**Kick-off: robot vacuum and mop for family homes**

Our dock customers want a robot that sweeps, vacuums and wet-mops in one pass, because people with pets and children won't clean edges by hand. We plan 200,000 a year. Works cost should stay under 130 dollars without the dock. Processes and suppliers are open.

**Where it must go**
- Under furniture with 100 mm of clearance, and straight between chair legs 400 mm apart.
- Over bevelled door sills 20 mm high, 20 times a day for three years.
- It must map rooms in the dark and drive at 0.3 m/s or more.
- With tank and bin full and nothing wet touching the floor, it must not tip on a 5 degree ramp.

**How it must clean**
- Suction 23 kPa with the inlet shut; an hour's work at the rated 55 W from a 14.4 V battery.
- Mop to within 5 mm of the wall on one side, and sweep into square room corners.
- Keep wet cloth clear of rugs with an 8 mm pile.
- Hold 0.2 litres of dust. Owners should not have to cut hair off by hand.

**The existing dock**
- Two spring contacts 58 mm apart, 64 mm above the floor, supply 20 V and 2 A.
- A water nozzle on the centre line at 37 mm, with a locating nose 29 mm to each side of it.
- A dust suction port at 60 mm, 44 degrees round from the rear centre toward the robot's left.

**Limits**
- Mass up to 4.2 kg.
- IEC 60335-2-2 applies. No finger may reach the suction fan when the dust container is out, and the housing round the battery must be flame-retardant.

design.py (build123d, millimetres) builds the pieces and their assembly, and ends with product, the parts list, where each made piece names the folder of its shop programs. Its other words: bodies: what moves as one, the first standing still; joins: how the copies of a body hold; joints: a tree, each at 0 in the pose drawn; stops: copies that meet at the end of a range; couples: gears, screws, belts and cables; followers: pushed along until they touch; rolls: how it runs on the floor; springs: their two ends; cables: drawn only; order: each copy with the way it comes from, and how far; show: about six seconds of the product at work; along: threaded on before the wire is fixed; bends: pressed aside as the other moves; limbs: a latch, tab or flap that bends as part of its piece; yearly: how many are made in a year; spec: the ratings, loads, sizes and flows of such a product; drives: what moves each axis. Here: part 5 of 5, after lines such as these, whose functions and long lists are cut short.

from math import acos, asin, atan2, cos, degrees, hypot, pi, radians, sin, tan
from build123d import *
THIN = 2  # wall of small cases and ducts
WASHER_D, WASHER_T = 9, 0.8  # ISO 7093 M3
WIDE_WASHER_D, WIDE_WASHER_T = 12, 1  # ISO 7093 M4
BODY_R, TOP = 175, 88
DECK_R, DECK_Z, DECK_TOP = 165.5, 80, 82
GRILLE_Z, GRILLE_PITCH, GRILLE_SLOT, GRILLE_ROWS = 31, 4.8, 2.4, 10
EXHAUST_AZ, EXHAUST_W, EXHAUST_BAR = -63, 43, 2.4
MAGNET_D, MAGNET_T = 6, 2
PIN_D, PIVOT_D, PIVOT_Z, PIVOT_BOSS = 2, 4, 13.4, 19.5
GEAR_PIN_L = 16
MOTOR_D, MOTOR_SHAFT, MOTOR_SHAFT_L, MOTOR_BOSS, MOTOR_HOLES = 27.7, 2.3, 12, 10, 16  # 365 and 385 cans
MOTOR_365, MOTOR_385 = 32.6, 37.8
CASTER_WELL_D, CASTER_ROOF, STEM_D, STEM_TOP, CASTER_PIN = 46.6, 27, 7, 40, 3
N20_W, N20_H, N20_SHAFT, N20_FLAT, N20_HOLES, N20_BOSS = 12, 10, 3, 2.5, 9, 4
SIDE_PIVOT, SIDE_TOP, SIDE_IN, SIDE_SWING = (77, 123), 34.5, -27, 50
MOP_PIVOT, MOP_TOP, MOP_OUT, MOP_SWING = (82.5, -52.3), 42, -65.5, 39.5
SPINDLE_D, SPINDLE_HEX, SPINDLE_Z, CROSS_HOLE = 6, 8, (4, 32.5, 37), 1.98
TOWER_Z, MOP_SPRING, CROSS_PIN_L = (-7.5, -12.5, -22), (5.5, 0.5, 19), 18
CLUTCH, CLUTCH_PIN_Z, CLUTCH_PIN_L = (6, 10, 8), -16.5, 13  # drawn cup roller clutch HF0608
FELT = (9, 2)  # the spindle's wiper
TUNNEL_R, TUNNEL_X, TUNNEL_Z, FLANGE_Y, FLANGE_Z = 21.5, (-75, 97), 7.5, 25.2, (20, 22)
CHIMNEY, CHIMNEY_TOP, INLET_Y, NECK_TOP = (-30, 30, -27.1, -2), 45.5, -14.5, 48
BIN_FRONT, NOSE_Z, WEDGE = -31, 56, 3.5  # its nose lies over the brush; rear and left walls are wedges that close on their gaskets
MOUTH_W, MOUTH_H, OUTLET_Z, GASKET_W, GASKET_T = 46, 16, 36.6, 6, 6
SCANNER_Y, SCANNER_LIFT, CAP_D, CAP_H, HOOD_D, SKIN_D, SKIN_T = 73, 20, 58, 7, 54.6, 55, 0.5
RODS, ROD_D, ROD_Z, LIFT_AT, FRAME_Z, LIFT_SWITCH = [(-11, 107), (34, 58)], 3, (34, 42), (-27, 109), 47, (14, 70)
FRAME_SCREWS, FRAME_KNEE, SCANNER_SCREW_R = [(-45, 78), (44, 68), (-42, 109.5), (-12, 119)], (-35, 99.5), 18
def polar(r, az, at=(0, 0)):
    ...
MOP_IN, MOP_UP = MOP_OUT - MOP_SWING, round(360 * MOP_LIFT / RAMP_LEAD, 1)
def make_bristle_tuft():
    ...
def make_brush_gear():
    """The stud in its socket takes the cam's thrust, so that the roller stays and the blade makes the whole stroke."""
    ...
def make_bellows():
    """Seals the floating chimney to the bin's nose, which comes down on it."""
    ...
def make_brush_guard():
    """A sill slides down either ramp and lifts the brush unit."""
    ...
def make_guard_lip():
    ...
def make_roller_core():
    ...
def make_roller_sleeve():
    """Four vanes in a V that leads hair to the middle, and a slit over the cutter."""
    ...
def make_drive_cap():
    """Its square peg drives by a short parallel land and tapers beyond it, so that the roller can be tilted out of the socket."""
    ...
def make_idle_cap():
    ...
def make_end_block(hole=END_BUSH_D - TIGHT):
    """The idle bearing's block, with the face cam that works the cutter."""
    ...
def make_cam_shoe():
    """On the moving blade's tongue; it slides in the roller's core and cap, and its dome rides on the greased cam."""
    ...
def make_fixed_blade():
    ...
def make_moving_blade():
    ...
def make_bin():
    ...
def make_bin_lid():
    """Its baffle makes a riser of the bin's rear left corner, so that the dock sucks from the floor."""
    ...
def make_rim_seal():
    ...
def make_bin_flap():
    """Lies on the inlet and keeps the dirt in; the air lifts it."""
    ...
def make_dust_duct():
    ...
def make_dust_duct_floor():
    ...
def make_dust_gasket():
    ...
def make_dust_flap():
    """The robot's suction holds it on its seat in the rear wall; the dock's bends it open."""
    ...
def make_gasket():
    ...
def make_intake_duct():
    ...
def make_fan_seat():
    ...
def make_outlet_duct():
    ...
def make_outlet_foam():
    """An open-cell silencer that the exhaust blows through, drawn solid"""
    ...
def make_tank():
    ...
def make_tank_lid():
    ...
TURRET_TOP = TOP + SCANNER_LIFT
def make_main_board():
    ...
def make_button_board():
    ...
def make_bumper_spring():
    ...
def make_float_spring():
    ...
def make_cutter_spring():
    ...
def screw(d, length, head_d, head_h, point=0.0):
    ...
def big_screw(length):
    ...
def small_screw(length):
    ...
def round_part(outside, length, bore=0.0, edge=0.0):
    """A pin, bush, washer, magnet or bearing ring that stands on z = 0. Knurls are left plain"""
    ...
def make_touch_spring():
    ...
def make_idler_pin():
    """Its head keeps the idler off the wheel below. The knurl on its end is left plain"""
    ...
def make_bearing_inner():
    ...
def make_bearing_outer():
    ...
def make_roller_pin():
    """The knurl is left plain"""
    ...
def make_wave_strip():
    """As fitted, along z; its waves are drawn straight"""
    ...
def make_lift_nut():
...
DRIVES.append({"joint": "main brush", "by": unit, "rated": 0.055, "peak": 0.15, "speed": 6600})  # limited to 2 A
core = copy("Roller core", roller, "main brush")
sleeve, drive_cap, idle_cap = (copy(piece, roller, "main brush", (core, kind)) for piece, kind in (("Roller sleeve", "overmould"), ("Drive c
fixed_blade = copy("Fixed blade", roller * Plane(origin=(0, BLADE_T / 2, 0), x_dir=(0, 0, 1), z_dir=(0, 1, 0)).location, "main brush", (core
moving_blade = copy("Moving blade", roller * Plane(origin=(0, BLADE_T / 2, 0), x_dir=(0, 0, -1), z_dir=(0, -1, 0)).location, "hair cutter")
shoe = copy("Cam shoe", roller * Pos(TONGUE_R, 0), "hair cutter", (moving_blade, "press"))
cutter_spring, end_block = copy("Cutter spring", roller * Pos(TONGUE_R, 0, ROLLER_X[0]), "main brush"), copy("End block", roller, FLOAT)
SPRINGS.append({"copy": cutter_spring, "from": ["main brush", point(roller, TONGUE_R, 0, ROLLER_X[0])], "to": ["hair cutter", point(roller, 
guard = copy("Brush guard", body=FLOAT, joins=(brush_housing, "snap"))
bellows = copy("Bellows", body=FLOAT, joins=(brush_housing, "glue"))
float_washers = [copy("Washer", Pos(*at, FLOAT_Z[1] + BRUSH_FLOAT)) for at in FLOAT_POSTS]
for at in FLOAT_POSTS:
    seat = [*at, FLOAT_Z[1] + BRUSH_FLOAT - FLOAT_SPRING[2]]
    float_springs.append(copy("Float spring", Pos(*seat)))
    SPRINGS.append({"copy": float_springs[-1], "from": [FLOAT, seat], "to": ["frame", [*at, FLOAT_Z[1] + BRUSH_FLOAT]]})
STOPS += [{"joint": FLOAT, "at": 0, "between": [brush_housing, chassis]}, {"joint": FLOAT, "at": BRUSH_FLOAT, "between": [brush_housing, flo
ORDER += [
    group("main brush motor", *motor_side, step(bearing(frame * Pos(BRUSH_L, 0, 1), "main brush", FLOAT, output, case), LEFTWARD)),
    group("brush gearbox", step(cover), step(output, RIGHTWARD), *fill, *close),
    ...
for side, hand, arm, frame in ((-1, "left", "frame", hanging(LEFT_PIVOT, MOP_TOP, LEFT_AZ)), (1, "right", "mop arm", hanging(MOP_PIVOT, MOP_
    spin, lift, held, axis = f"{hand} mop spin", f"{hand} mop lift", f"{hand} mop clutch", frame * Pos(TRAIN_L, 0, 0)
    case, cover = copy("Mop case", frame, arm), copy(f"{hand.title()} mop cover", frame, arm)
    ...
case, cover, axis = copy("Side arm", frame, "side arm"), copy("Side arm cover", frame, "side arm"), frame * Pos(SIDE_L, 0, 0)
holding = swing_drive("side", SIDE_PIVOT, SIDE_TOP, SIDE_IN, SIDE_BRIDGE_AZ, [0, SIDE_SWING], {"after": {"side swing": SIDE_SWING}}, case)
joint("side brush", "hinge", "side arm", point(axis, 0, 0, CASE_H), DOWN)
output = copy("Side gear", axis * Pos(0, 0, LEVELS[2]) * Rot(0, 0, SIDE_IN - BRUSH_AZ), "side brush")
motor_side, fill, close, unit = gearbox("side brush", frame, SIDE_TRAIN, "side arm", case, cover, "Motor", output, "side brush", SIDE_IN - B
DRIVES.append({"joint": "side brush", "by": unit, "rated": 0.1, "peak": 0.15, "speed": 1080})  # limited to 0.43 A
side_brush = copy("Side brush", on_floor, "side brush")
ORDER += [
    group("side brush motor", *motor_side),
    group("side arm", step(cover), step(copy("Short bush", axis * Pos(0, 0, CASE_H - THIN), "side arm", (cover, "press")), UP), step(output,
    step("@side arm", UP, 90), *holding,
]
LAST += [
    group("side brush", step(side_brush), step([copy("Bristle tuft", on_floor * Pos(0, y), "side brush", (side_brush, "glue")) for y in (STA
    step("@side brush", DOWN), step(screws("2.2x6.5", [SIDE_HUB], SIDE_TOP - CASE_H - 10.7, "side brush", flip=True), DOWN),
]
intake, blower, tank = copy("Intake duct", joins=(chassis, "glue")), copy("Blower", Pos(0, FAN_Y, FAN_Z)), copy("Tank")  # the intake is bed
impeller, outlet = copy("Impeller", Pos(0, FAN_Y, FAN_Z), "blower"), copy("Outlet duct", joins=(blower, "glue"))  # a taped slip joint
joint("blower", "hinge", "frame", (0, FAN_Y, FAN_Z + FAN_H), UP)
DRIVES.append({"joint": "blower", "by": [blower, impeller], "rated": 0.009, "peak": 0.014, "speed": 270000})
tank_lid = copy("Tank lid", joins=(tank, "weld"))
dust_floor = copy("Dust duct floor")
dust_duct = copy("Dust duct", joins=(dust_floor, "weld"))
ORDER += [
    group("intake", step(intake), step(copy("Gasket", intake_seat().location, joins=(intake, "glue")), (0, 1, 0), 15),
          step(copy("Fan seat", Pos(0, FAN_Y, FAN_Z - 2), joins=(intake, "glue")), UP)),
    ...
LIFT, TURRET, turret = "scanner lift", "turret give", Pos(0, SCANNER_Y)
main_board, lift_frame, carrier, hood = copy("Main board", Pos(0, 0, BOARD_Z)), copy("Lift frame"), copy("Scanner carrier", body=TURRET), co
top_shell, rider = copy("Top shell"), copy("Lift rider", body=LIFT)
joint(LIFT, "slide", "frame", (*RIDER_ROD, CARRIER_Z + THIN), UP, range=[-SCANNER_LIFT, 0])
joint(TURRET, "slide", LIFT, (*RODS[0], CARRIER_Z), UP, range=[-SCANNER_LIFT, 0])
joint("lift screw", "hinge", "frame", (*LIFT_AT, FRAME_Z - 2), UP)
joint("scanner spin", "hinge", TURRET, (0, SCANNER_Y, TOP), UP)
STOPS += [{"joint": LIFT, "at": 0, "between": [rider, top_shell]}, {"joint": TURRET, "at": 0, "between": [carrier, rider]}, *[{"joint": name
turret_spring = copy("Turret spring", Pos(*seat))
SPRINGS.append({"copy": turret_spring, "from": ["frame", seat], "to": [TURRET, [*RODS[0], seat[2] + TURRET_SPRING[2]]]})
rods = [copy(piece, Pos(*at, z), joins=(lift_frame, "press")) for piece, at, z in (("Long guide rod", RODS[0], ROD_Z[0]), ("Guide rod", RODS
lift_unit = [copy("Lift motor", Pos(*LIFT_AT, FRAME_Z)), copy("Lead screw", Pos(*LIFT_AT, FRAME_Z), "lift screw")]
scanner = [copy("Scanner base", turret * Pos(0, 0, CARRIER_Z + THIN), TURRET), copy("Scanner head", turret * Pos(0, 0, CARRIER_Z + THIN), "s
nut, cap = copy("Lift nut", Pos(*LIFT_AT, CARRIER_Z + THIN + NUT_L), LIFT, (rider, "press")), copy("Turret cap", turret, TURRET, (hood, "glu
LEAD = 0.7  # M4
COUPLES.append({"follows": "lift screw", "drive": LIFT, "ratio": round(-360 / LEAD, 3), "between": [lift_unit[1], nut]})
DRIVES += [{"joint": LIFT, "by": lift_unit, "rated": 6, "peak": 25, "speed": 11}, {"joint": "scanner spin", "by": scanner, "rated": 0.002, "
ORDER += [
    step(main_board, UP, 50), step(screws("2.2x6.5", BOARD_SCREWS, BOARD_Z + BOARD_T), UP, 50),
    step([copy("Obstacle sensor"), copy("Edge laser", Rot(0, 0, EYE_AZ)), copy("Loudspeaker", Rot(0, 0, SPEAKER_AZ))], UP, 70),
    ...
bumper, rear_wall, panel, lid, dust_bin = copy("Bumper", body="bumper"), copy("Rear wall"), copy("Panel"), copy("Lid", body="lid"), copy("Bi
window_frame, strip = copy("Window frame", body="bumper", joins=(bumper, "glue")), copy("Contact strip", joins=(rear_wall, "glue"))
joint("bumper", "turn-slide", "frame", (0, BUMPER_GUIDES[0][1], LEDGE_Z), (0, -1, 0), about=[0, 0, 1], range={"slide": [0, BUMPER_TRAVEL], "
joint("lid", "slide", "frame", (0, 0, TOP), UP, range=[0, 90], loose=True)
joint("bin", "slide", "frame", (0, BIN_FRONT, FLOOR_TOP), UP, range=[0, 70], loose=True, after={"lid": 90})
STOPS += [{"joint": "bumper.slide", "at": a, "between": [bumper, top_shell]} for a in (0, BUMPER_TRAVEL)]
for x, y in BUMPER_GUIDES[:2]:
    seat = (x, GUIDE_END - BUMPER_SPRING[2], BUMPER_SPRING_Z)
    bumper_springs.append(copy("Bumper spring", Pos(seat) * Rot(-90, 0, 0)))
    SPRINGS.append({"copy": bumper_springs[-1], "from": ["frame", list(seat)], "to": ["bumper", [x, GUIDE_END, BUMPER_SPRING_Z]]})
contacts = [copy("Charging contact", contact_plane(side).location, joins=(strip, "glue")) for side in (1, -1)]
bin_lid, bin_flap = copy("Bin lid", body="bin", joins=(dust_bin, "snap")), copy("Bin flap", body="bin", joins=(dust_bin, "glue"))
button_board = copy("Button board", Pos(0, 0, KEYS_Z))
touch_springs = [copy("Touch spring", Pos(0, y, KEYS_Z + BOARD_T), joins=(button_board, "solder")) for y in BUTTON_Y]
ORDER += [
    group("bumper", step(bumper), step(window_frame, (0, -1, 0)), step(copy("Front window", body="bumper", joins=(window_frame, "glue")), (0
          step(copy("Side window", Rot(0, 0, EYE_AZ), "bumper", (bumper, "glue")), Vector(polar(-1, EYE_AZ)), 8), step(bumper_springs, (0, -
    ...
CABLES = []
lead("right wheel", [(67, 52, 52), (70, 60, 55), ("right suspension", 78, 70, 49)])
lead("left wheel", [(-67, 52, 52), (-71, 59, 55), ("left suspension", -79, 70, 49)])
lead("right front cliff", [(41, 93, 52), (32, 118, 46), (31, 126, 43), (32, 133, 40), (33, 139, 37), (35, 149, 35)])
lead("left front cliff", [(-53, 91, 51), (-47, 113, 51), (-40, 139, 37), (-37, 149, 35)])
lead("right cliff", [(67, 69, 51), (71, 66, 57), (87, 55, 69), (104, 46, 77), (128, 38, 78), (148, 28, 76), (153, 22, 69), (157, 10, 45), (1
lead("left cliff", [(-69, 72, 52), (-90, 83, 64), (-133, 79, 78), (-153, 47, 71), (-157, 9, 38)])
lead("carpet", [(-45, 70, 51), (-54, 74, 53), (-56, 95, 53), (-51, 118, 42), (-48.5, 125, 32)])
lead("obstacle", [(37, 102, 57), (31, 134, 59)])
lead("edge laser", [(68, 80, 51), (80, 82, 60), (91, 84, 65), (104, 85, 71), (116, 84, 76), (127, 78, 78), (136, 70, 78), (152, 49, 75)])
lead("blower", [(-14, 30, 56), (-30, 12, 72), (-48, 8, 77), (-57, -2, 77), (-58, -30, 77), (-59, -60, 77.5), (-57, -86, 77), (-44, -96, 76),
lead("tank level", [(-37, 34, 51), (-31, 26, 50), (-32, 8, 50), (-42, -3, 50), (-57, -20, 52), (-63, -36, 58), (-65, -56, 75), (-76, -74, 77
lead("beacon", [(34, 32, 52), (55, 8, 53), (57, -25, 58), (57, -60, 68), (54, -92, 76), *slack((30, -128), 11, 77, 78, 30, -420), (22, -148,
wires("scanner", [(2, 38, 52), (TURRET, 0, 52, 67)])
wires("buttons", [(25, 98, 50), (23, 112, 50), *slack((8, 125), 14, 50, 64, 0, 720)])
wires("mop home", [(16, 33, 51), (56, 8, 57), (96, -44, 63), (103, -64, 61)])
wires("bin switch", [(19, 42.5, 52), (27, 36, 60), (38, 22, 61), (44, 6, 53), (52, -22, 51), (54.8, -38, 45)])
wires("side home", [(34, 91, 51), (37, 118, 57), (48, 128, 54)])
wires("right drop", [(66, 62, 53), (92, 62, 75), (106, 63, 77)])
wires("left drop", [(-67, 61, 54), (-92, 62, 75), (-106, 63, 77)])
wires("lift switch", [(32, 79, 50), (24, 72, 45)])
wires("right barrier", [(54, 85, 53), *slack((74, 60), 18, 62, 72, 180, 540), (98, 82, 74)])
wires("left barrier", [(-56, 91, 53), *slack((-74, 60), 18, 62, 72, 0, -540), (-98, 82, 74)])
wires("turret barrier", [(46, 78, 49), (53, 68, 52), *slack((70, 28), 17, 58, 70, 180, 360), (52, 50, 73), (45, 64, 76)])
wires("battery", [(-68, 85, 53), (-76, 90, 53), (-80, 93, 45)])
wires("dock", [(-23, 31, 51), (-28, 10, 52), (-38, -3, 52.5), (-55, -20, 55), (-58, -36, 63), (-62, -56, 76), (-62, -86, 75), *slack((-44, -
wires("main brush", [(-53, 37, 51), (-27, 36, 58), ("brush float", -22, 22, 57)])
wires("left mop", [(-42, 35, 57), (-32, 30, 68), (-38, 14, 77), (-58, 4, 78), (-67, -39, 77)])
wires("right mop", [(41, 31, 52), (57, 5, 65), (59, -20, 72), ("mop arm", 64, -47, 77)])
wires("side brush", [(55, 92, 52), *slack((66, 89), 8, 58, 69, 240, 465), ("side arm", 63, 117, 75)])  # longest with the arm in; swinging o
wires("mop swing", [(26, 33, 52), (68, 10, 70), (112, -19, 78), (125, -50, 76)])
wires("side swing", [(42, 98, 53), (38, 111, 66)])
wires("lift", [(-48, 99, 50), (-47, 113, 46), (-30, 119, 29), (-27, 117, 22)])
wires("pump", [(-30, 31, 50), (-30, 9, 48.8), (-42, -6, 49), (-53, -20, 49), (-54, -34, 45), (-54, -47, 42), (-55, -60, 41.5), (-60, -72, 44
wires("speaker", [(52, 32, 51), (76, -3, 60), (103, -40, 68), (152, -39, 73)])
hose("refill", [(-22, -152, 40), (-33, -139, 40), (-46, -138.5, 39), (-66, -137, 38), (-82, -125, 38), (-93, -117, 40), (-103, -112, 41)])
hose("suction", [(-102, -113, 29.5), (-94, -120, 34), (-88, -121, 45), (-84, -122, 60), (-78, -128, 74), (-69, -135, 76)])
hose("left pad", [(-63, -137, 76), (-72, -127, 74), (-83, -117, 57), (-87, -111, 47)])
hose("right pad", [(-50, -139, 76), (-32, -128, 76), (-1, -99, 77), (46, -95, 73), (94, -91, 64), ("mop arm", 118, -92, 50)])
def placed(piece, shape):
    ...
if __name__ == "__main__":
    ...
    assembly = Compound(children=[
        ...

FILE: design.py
        *placed("Brush gear", make_brush_gear()),  # Brush gear
        *placed("Brush guard", make_brush_guard()),  # Brush guard
        *placed("Bellows", make_bellows()),  # Bellows
        *placed("Guard lip", make_guard_lip()),  # Guard lip
        *placed("Roller core", make_roller_core()),  # Roller core
        *placed("Roller sleeve", make_roller_sleeve()),  # Roller sleeve
        *placed("Drive cap", make_drive_cap()),  # Drive cap
        *placed("Idle cap", make_idle_cap()),  # Idle cap
        *placed("End block", make_end_block()),  # End block
        *placed("Fixed blade", make_fixed_blade()),  # Fixed blade
        *placed("Moving blade", make_moving_blade()),  # Moving blade
        *placed("Cam shoe", make_cam_shoe()),  # Cam shoe
        *placed("Cutter spring", make_cutter_spring()),  # Cutter spring
        *placed("Float spring", make_float_spring()),  # Float spring
        *placed("Bumper spring", make_bumper_spring()),  # Bumper spring
        *placed("Bin", make_bin()),  # Bin
        *placed("Bin lid", make_bin_lid()),  # Bin lid
        *placed("Bin flap", make_bin_flap()),  # Bin flap
        *placed("Rim seal", make_rim_seal()),  # Rim seal
        *placed("Dust duct", make_dust_duct()),  # Dust duct
        *placed("Dust duct floor", make_dust_duct_floor()),  # Dust duct floor
        *placed("Dust gasket", make_dust_gasket()),  # Dust gasket
        *placed("Dust flap", make_dust_flap()),  # Dust flap
        *placed("Gasket", make_gasket()),  # Gasket
        *placed("Intake duct", make_intake_duct()),  # Intake duct
        *placed("Fan seat", make_fan_seat()),  # Fan seat
        *placed("Outlet duct", make_outlet_duct()),  # Outlet duct
        *placed("Outlet foam", make_outlet_foam()),  # Outlet foam
        *placed("Tank", make_tank()),  # Tank
        *placed("Tank lid", make_tank_lid()),  # Tank lid
        *placed("Main board", make_main_board()),  # Main board
        *placed("Button board", make_button_board()),  # Button board
        *placed("Wheel motor", motor(MOTOR_365, encoder=True)),  # Wheel motor
        *placed("Wheel motor shaft", make_motor_shaft()),  # Wheel motor shaft
        *placed("Motor", motor(MOTOR_365)),  # Motor
        *placed("Motor shaft", make_motor_shaft()),  # Motor shaft
        *placed("Brush motor", motor(MOTOR_385)),  # Brush motor
        *placed("Brush motor shaft", make_motor_shaft()),  # Brush motor shaft
        *placed("Swing motor", make_n20()),  # Swing motor
        *placed("Swing motor shaft", make_n20_shaft()),  # Swing motor shaft
        *placed("Lift motor", make_n20()),  # Lift motor
        *placed("Lead screw", make_lead_screw()),  # Lead screw
        *placed("Lift nut", make_lift_nut()),  # Lift nut
        *placed("Scanner base", make_scanner_base()),  # Scanner base
        *placed("Scanner head", make_scanner_head()),  # Scanner head
        *placed("Blower", make_blower()),  # Blower
        *placed("Impeller", make_impeller()),  # Impeller
        *placed("Battery", make_battery()),  # Battery
        *placed("Filter", make_filter()),  # Filter
        *placed("Pump", make_pump()),  # Pump
        *placed("Refill valve", make_refill_valve()),  # Refill valve
        *placed("Relief valve", make_relief_valve()),  # Relief valve
        *placed("Level sensor", make_level_sensor()),  # Level sensor
        *placed("Bin switch", make_bin_switch()),  # Bin switch
        *placed("Beacon receiver", make_beacon_receiver()),  # Beacon receiver
        *placed("Cliff sensor", make_cliff_sensor()),  # Cliff sensor
        *placed("Carpet sensor", make_carpet_sensor()),  # Carpet sensor
        *placed("Obstacle sensor", make_obstacle_sensor()),  # Obstacle sensor
        *placed("Edge laser", make_edge_laser()),  # Edge laser
        *placed("Loudspeaker", make_speaker()),  # Loudspeaker
        *placed("Optical switch", make_optical_switch()),  # Optical switch
        *placed("Light barrier", make_light_barrier()),  # Light barrier
        *placed("Vent membrane", round_part(8, 0.3)),  # Vent membrane
        *placed("Touch spring", make_touch_spring()),  # Touch spring
        *placed("Bristle tuft", make_bristle_tuft()),  # Bristle tuft
        *placed("Bearing inner ring", make_bearing_inner()),  # Bearing inner ring
        *placed("Bearing outer ring", make_bearing_outer()),  # Bearing outer ring
        *placed("Small bush", round_part(8, 4, 4.02, 0.3)),  # Small bush
        *placed("Short bush", round_part(10, 6, 6.02, 0.3)),  # Short bush
        *placed("Long bush", round_part(10, 10, 6.02, 0.3)),  # Long bush
        *placed("One-way clutch", round_part(*CLUTCH[1:], CLUTCH[0] + 0.03, 0.3)),  # One-way clutch
        *placed("Clutch pin", round_part(CLUTCH[0], CLUTCH_PIN_L, edge=0.5)),  # Clutch pin
        *placed("Felt ring", round_part(*FELT, SPINDLE_D)),  # Felt ring
        *placed("Wave strip", make_wave_strip()),  # Wave strip
        *placed("Magnet", round_part(MAGNET_D, MAGNET_T, edge=0.2)),  # Magnet
        *placed("Gear pin", round_part(PIN_D, GEAR_PIN_L, edge=0.2)),  # Gear pin
        *placed("Hardened gear pin", round_part(PIN_D, GEAR_PIN_L, edge=0.2)),  # Hardened gear pin
        *placed("Idler pin", make_idler_pin()),  # Idler pin
        *placed("Cross pin", round_part(PIN_D, CROSS_PIN_L, edge=0.2)),  # Cross pin
        *placed("Pivot pin", round_part(PIVOT_D, 10, edge=0.4)),  # Pivot pin
        *placed("Roller pin", make_roller_pin()),  # Roller pin
        *placed("Caster pin", round_part(CASTER_PIN, 26, edge=0.3)),  # Caster pin
        *placed("Long guide rod", round_part(ROD_D, DECK_TOP - ROD_Z[0], edge=0.3)),  # Long guide rod
        *placed("Guide rod", round_part(ROD_D, DECK_TOP - ROD_Z[1], edge=0.3)),  # Guide rod
        *placed("Washer", round_part(WASHER_D, WASHER_T, 3.2)),  # Washer
        *placed("Wide washer", round_part(WIDE_WASHER_D, WIDE_WASHER_T, 4.3)),  # Wide washer
        *placed("Screw 2.9x16", big_screw(16)),  # Screw 2.9x16
        *placed("Screw 2.9x9.5", big_screw(9.5)),  # Screw 2.9x9.5
        *placed("Screw 2.9x6.5", big_screw(6.5)),  # Screw 2.9x6.5
        *placed("Screw 2.2x13", small_screw(13)),  # Screw 2.2x13
        *placed("Screw 2.2x9.5", small_screw(9.5)),  # Screw 2.2x9.5
        *placed("Screw 2.2x6.5", small_screw(6.5)),  # Screw 2.2x6.5
        *placed("Screw M2.5x5", screw(2.5, 5, 5, 2.1)),  # Screw M2.5x5
        *placed("Screw M2x5", screw(2, 5, 4, 1.6)),  # Screw M2x5
        *placed("Screw M1.6x3", screw(1.6, 3, 3.2, 1.3)),  # Screw M1.6x3
    ])


def made(folder, material, finish, **more):
    return {"folder": folder, "material": material, "finish": finish, **more}


def bought(name, material, finish, grams, **more):
    return {"bought": name, "material": material, "finish": finish, "grams": grams, **more}


def tapped(d, pitch, places, depth):
    return [{"male": False, "d": d, "pitch": pitch, "from": numbers((*at, 0)), "to": numbers((*at, depth))} for at in places]


product = {
    "name": "Robot vacuum and mop with lifting scanner and swinging brush and mop",
    "yearly": 200000,
    "pieces": {
        "Chassis": made("chassis", "PC-ABS V0", "light grey plastic"),
        "Bottom cover": made("bottom_cover", "PC-ABS V0", "dark grey plastic"),
        "Top shell": made("top_shell", "PC-ABS V0", "white plastic"),
        "Counterweight": made("counterweight", "mild steel S235", "zinc steel"),
        "Lid": made("lid", "ABS", "white plastic"),
        "Bumper": made("bumper", "ABS", "white plastic"),
        "Rear wall": made("rear_wall", "ABS", "white plastic"),
        "Window frame": made("window_frame", "ABS", "white plastic"),
        "Front window": made("front_window", "PC", "black plastic"),
        "Side window": made("side_window", "PC", "black plastic"),
        "Contact strip": made("contact_strip", "PC", "black plastic"),
        "Charging contact": made("charging_contact", "brass C260", "nickel"),
        "Panel": made("panel", "PC", "black plastic"),
        "Turret hood": made("turret_hood", "PC", "black plastic"),  # the grade looks black and passes infrared, as does that of the windows
        "Turret cap": made("turret_cap", "PC", "#303236 plastic"),
        "Turret ring": made("turret_ring", "PC", "#d8502c plastic"),
        "Turret skin": made("turret_skin", "aluminium 5052-H32", "#74777c anodised"),
        "Scanner carrier": made("scanner_carrier", "acetal (POM)", "white plastic"),
        "Lift rider": made("lift_rider", "acetal (POM)", "white plastic"),
        "Turret spring": made("turret_spring", "spring steel", "steel"),
        "Lift frame": made("lift_frame", "ABS", "black plastic"),
        "Motor pinion": made("motor_pinion", "sintered steel", "steel"),
        "Compound gear": made("compound_gear", "acetal (POM)", "white plastic"),
        "Steel compound gear": made("steel_compound_gear", "sintered steel", "steel"),
        "Idler": made("idler", "sintered steel", "steel"),
        "Axle gear": made("axle_gear", "sintered steel", "steel"),
        "Right wheel case": made("right_wheel_case", "ABS", "light grey plastic"),
        "Left wheel case": made("left_wheel_case", "ABS", "light grey plastic"),
        "Wheel case cover": made("wheel_case_cover", "PA6-GF30", "black plastic"),
        "Axle": made("axle", "cold-heading steel C10C", "zinc steel"),
        "Wheel hub": made("wheel_hub", "ABS", "dark grey plastic"),
        "Tyre": made("tyre", "TPE", "black rubber"),
        "Right wheel housing": made("right_wheel_housing", "ABS", "light grey plastic"),
        "Left wheel housing": made("left_wheel_housing", "ABS", "light grey plastic"),
        "Wheel spring": made("wheel_spring", "spring steel", "steel"),
        "Caster fork": made("caster_fork", "PA6", "light grey plastic"),
        "Caster roller": made("caster_roller", "PA6", "black plastic"),
        "Mop sector": made("mop_sector", "acetal (POM)", "white plastic"),
        "Side sector": made("side_sector", "acetal (POM)", "white plastic"),
        "Swing pinion": made("swing_pinion", "acetal (POM)", "white plastic"),
        "Swing bridge": made("swing_bridge", "ABS", "dark grey plastic"),
        "Spring link": made("spring_link", "spring steel", "steel"),
        "Side arm": made("side_arm", "ABS", "white plastic"),
        "Side arm cover": made("side_arm_cover", "ABS", "black plastic"),
        "Side gear": made("side_gear", "acetal (POM)", "white plastic"),
        "Side brush": made("side_brush", "PA6", "black plastic"),
        "Mop case": made("mop_case", "ABS", "dark grey plastic"),
        "Right mop cover": made("right_mop_cover", "PA6-GF30", "black plastic"),
        "Left mop cover": made("left_mop_cover", "PA6-GF30", "black plastic"),
        "Right lift gear": made("right_lift_gear", "acetal (POM)", "white plastic"),
        "Left lift gear": made("left_lift_gear", "acetal (POM)", "white plastic"),
        "Lift cap": made("lift_cap", "acetal (POM)", "white plastic"),
        "Spindle": made("spindle", "stainless steel 430", "stainless steel"),
        "Mop spring": made("mop_spring", "stainless steel 304", "stainless steel"),
        "Mop disc": made("mop_disc", "ABS", "#26272a plastic"),
        "Mop pad": made("mop_pad", "fabric", "#b9b9b6 fabric"),  # microfibre pile on a loop backing
        "Brush housing": made("brush_housing", "ABS", "dark grey plastic"),
        "Brush case": made("brush_case", "ABS", "black plastic"),
        "Brush case cover": made("brush_case_cover", "PA6", "black plastic"),
        "Brush gear": made("brush_gear", "acetal (POM)", "white plastic"),
        "Brush guard": made("brush_guard", "ABS", "light grey plastic"),
        "Bellows": made("bellows", "rubber EPDM", "black rubber"),
        "Guard lip": made("guard_lip", "rubber EPDM", "black rubber"),
        "Roller core": made("roller_core", "ABS", "black plastic"),
        "Roller sleeve": made("roller_sleeve", "TPE", "#d8502c rubber"),
        "Drive cap": made("drive_cap", "ABS", "light grey plastic"),
        "Idle cap": made("idle_cap", "ABS", "light grey plastic"),
        "End block": made("end_block", "sintered steel", "steel"),
        "Fixed blade": made("fixed_blade", "stainless steel 420", "stainless steel"),
        "Moving blade": made("moving_blade", "stainless steel 420", "stainless steel"),
        "Cam shoe": made("cam_shoe", "acetal (POM)", "white plastic"),
        "Cutter spring": made("cutter_spring", "stainless steel 304", "stainless steel"),
        "Float spring": made("float_spring", "spring steel", "steel"),
        "Bumper spring": made("bumper_spring", "spring steel", "steel"),
        "Bin": made("bin", "ABS", "clear"),  # bin and lid are of the clear grade, MABS
        "Bin lid": made("bin_lid", "ABS", "clear"),
        "Bin flap": made("bin_flap", "rubber EPDM", "black rubber"),
        "Rim seal": made("rim_seal", "foam", "black foam"),
        "Dust duct": made("dust_duct", "ABS", "light grey plastic"),
        "Dust duct floor": made("dust_duct_floor", "ABS", "light grey plastic"),
        "Dust gasket": made("dust_gasket", "foam", "black foam"),
        "Dust flap": made("dust_flap", "rubber EPDM", "#f0f0ee rubber"),
        "Gasket": made("gasket", "foam", "black foam"),
        "Intake duct": made("intake_duct", "ABS", "light grey plastic"),
        "Fan seat": made("fan_seat", "foam", "black foam"),
        "Outlet duct": made("outlet_duct", "ABS", "black plastic"),
        "Outlet foam": made("outlet_foam", "foam", "black foam"),
        "Tank": made("tank", "PP", "#dfe8ee plastic"),
        "Tank lid": made("tank_lid", "PP", "#dfe8ee plastic"),
        "Main board": made("main_board", "FR4", "green"),
        "Button board": made("button_board", "FR4", "green"),
        "Wheel motor": bought("small brushed DC motor 365 with knurled shaft and Hall encoder, 14.4 V, 11000 rpm, 5 mN m", "steel", "zinc steel", 60, threads=tapped(2.5, 0.45, [(0, MOTOR_HOLES / 2), (0, -MOTOR_HOLES / 2)], -3.5)),
        "Wheel motor shaft": bought("small brushed DC motor 365 with knurled shaft and Hall encoder, 14.4 V, 11000 rpm, 5 mN m", "steel", "steel", 1),
        "Motor": bought("small brushed DC motor 365 with knurled shaft, 14.4 V, 11000 rpm, 5 mN m", "steel", "zinc steel", 54, threads=tapped(2.5, 0.45, [(0, MOTOR_HOLES / 2), (0, -MOTOR_HOLES / 2)], -3.5)),
        "Motor shaft": bought("small brushed DC motor 365 with knurled shaft, 14.4 V, 11000 rpm, 5 mN m", "steel", "steel", 1),
        "Brush motor": bought("RS-385 can motor with knurled shaft, brushed, 12 V, 9500 rpm, 9 mN m", "steel", "zinc steel", 75, threads=tapped(2.5, 0.45, [(0, MOTOR_HOLES / 2), (0, -MOTOR_HOLES / 2)], -3.5)),
        "Brush motor shaft": bought("RS-385 can motor with knurled shaft, brushed, 12 V, 9500 rpm, 9 mN m", "steel", "steel", 1),
        "Swing motor": bought("micro metal gear motor N20 1000:1 with D shaft, 12 V, 30 rpm, 0.06 N m", "steel", "zinc steel", 8.5, threads=tapped(1.6, 0.35, [(N20_HOLES / 2, 0), (-N20_HOLES / 2, 0)], -2)),
        "Swing motor shaft": bought("micro metal gear motor N20 1000:1 with D shaft, 12 V, 30 rpm, 0.06 N m", "steel", "steel", 0.8),
        "Lift motor": bought("micro metal gear motor N20 with M4 lead screw, 12 V, 1000 rpm", "steel", "zinc steel", 8.5, threads=tapped(1.6, 0.35, [(N20_HOLES / 2, 0), (-N20_HOLES / 2, 0)], -2)),
        "Lead screw": bought("micro metal gear motor N20 with M4 lead screw, 12 V, 1000 rpm", "steel", "steel", 3.5, threads=[{"male": True, "d": 4, "pitch": LEAD, "from": [0, 0, 1], "to": [0, 0, 32]}]),
        "Lift nut": {"bought": "INSERT M4x5"},
        "Scanner base": bought("time-of-flight laser scanner, 360 degrees, 5 V 1.5 W, with motor and encoder", "PC", "black plastic", 45, threads=tapped(2, 0.4, [polar(SCANNER_SCREW_R, az) for az in (90, 210, 330)], 5)),
        "Scanner head": bought("time-of-flight laser scanner, 360 degrees, 5 V 1.5 W, with motor and encoder", "PC", "#d8502c plastic", 25),
        "Blower": bought("brushless fan motor with impeller, scroll and driver, 14.4 V 45 W, 23 kPa", "PBT-GF30", "white plastic", 150),
        "Impeller": bought("brushless fan motor with impeller, scroll and driver, 14.4 V 45 W, 23 kPa", "PBT-GF30", "black plastic", 15),
        "Battery": bought("lithium-ion battery pack 14.4 V 5200 mAh, 4S2P 18650, with protection board, thermistor and plug", "lithium-ion cells", "#e8c820 plastic", 400),
        "Filter": bought("pleated HEPA filter cartridge with mesh pre-filter and gasket, 75 x 58 x 8", "paper", "white", 18),
        "Pump": bought("peristaltic water pump with gearmotor and two outlets, 12 V 1 W, 20 ml/min", "acetal", "black plastic", 32),
        "Refill valve": bought("refill check valve with 3 mm barb", "PP", "light grey plastic", 4),
        "Relief valve": bought("push-in umbrella relief valve 5 mm, opens at 0.1 bar", "PP", "light grey plastic", 0.2),
        "Level sensor": bought("capacitive water level sensor, 3.3 V", "PC", "black plastic", 3),
        "Bin switch": bought("Hall sensor switch, omnipolar 3 mT, push-pull output, 3.3 V", "PC", "black plastic", 0.6),
        "Beacon receiver": bought("infrared docking receiver module with two eyes, 3.3 V", "PC", "black plastic", 1.5),
        "Cliff sensor": bought("infrared cliff sensor module, 3.3 V", "PC", "black plastic", 3),
        "Carpet sensor": bought("ultrasonic carpet sensor 14 mm, 3.3 V", "aluminium", "aluminium", 4),
        "Obstacle sensor": bought("structured-light obstacle and overhead clearance sensor with dock beacon receiver, 5 V 1 W", "PC", "black plastic", 28),
        "Edge laser": bought("line laser edge ranging module, 5 V 0.4 W", "PC", "black plastic", 7),
        "Loudspeaker": bought("boxed loudspeaker 28 mm, 8 ohm 1 W", "ABS", "black plastic", 11),
        "Optical switch": bought("reflective optical switch, 3.3 V", "PC", "black plastic", 0.4),
        "Light barrier": bought("slotted optical switch, 3.3 V", "PC", "black plastic", 0.5),
        "Vent membrane": bought("waterproof vent membrane on weldable PP fleece, 8 mm", "PP", "white", 0.05),
        "Touch spring": bought("touch key compression spring 8 x 0.4, free length 11, nickel plated", "spring steel", "nickel", 0.1),
        "Bristle tuft": bought("nylon bristle tuft 3 x 55", "nylon bristles", "black plastic", 0.4, flexible=True),
        "Bearing inner ring": {"bought": "BEARING 6800"},
        "Bearing outer ring": {"bought": "BEARING 6800"},
        "Small bush": bought("sintered bronze bush 4 x 8 x 4", "sintered bronze SINT-A50, oil-soaked", "bronze", 1),
        "Short bush": bought("sintered bronze bush 6 x 10 x 6", "sintered bronze SINT-A50, oil-soaked", "bronze", 2),
        "Long bush": bought("sintered bronze bush 6 x 10 x 10", "sintered bronze SINT-A50, oil-soaked", "bronze", 3.3),
        "One-way clutch": bought("drawn cup roller clutch HF0608, 6 x 10 x 8, knurled for plastic housings", "steel", "steel", 2),
        "Clutch pin": bought("axle pin 6 x 13 with knurled end, hardened and ground steel", "steel", "steel", 2.9),
        "Felt ring": bought("oiled felt ring 6 x 9 x 2", "felt", "grey felt", 0.05),
        "Wave strip": bought("linear wave spring 153 x 1.6 x 0.15, five waves, free height 1.55, 2 N", "stainless spring steel 301", "stainless steel", 0.25, flexible=True),
        "Magnet": {"bought": "MAGNET 6x2"},
        "Gear pin": {"bought": "ISO2338 2x16"},
        "Hardened gear pin": bought("hardened dowel pin 2 m6 x 16, steel, ISO 8734", "hardened steel, 60 HRC", "ground steel", 0.39),
        "Idler pin": bought("flat-headed axle pin 2 x 7 with knurled end, hardened and ground steel", "hardened steel", "steel", 0.25),
        "Cross pin": {"bought": "ISO2338 2x18"},
        "Pivot pin": bought("axle pin 4 x 10 with knurled end, steel", "steel", "steel", 1),
        "Roller pin": bought("axle pin 4 x 12 with knurled end, journal ground to 3.95, steel", "steel", "steel", 1.2),
        "Caster pin": bought("axle pin 3 x 26 with knurled end, steel", "steel", "steel", 1.4),
        "Long guide rod": bought("ground guide rod 3 x 48 with knurled end, steel", "steel", "steel", 2.7),
        "Guide rod": bought("ground guide rod 3 x 40 with knurled end, steel", "steel", "steel", 2.2),
        "Washer": bought("large or penny washer ISO7093 M3, 9 x 0.8, zinc steel", "steel", "zinc steel", 0.35),
        "Wide washer": bought("large or penny washer ISO7093 M4, 12 x 1, zinc steel", "steel", "zinc steel", 0.8),
        "Screw 2.9x16": {"bought": "TAPPING 2.9x16"},
        "Screw 2.9x9.5": {"bought": "TAPPING 2.9x9.5"},
        "Screw 2.9x6.5": {"bought": "TAPPING 2.9x6.5"},
        "Screw 2.2x13": {"bought": "TAPPING 2.2x13"},
        "Screw 2.2x9.5": {"bought": "TAPPING 2.2x9.5"},
        "Screw 2.2x6.5": {"bought": "TAPPING 2.2x6.5"},
        "Screw M2.5x5": {"bought": "ISO7045 M2.5x5"},
        "Screw M2x5": {"bought": "ISO7045 M2x5"},
        "Screw M1.6x3": {"bought": "ISO7045 M1.6x3"},
    },
    "bodies": BODIES,
    "joins": JOINS,
    "joints": JOINTS,
    "stops": STOPS,
    "couples": COUPLES,
    "followers": [{"joint": "hair cutter", "between": [shoe, end_block], "toward": -1}],
    "bends": [[bellows, dust_bin]],
    "limbs": [{"name": "inlet flap", "of": bin_flap, "box": [[-MOUTH_W, INLET_Y - MOUTH_H, NOSE_Z], [MOUTH_W, INLET_Y + MOUTH_H / 2, NOSE_Z + 2 * THIN]], "at": [0, INLET_Y + MOUTH_H / 2, NOSE_Z + THIN + 1], "axis": [-1, 0, 0], "range": [0, 60]}],

    "springs": SPRINGS,
    "drives": DRIVES,
    "rolls": {"along": [0, 1, 0], "wheels": [["right wheel", "Tyre-1"], ["left wheel", "Tyre-2"], ["caster roller", caster_roller]]},
    "cables": CABLES,
    "order": ORDER,
    "show": [
        {"move": {"roll": 120, "main brush": 1080, "side brush": -720, "right mop spin": 540, "left mop spin": -540, "scanner spin": 720, "blower": 1800}, "seconds": 1.5, "steady": True},
        {"move": {"roll": 220, "side swing": SIDE_SWING, "mop swing": -MOP_SWING, "main brush": 2160, "side brush": -1440, "right mop spin": 1080, "left mop spin": -1080, "scanner spin": 1440, "blower": 3600}, "seconds": 1.5, "steady": True},
        {"move": {"roll": 300, LIFT: -SCANNER_LIFT, "right mop spin": 1080 - MOP_UP, "left mop spin": MOP_UP - 1080, "right mop lift": -MOP_UP, "left mop lift": MOP_UP, "main brush": 3240, "side brush": -2160, "scanner spin": 2160, "blower": 5400}, "seconds": 1.5, "steady": True},
        {"move": {"roll": 400, LIFT: 0, "right mop spin": 1620, "left mop spin": -1620, "right mop lift": 0, "left mop lift": 0, "side swing": 0, "mop swing": 0, "main brush": 4320, "side brush": -2880, "scanner spin": 2880, "blower": 7200}, "seconds": 1.5, "steady": True},
    ],
    "spec": {
        "size": [350, None, TURRET_TOP], "grams": 3750, "volts": 14.4, "watts": 55,
        # bar is the blower's suction with the inlet shut: a pressure below the room's
        "flows": [{"of": "air", "bar": 0.23, "open": {"inlet flap": 60}, "in": [0, 2 - TUNNEL_R, TUNNEL_Z + 4], "out": numbers((*polar(BODY_R - 2, EXHAUST_AZ + 3), GRILLE_Z + 6 * GRILLE_PITCH))}],
    },
}
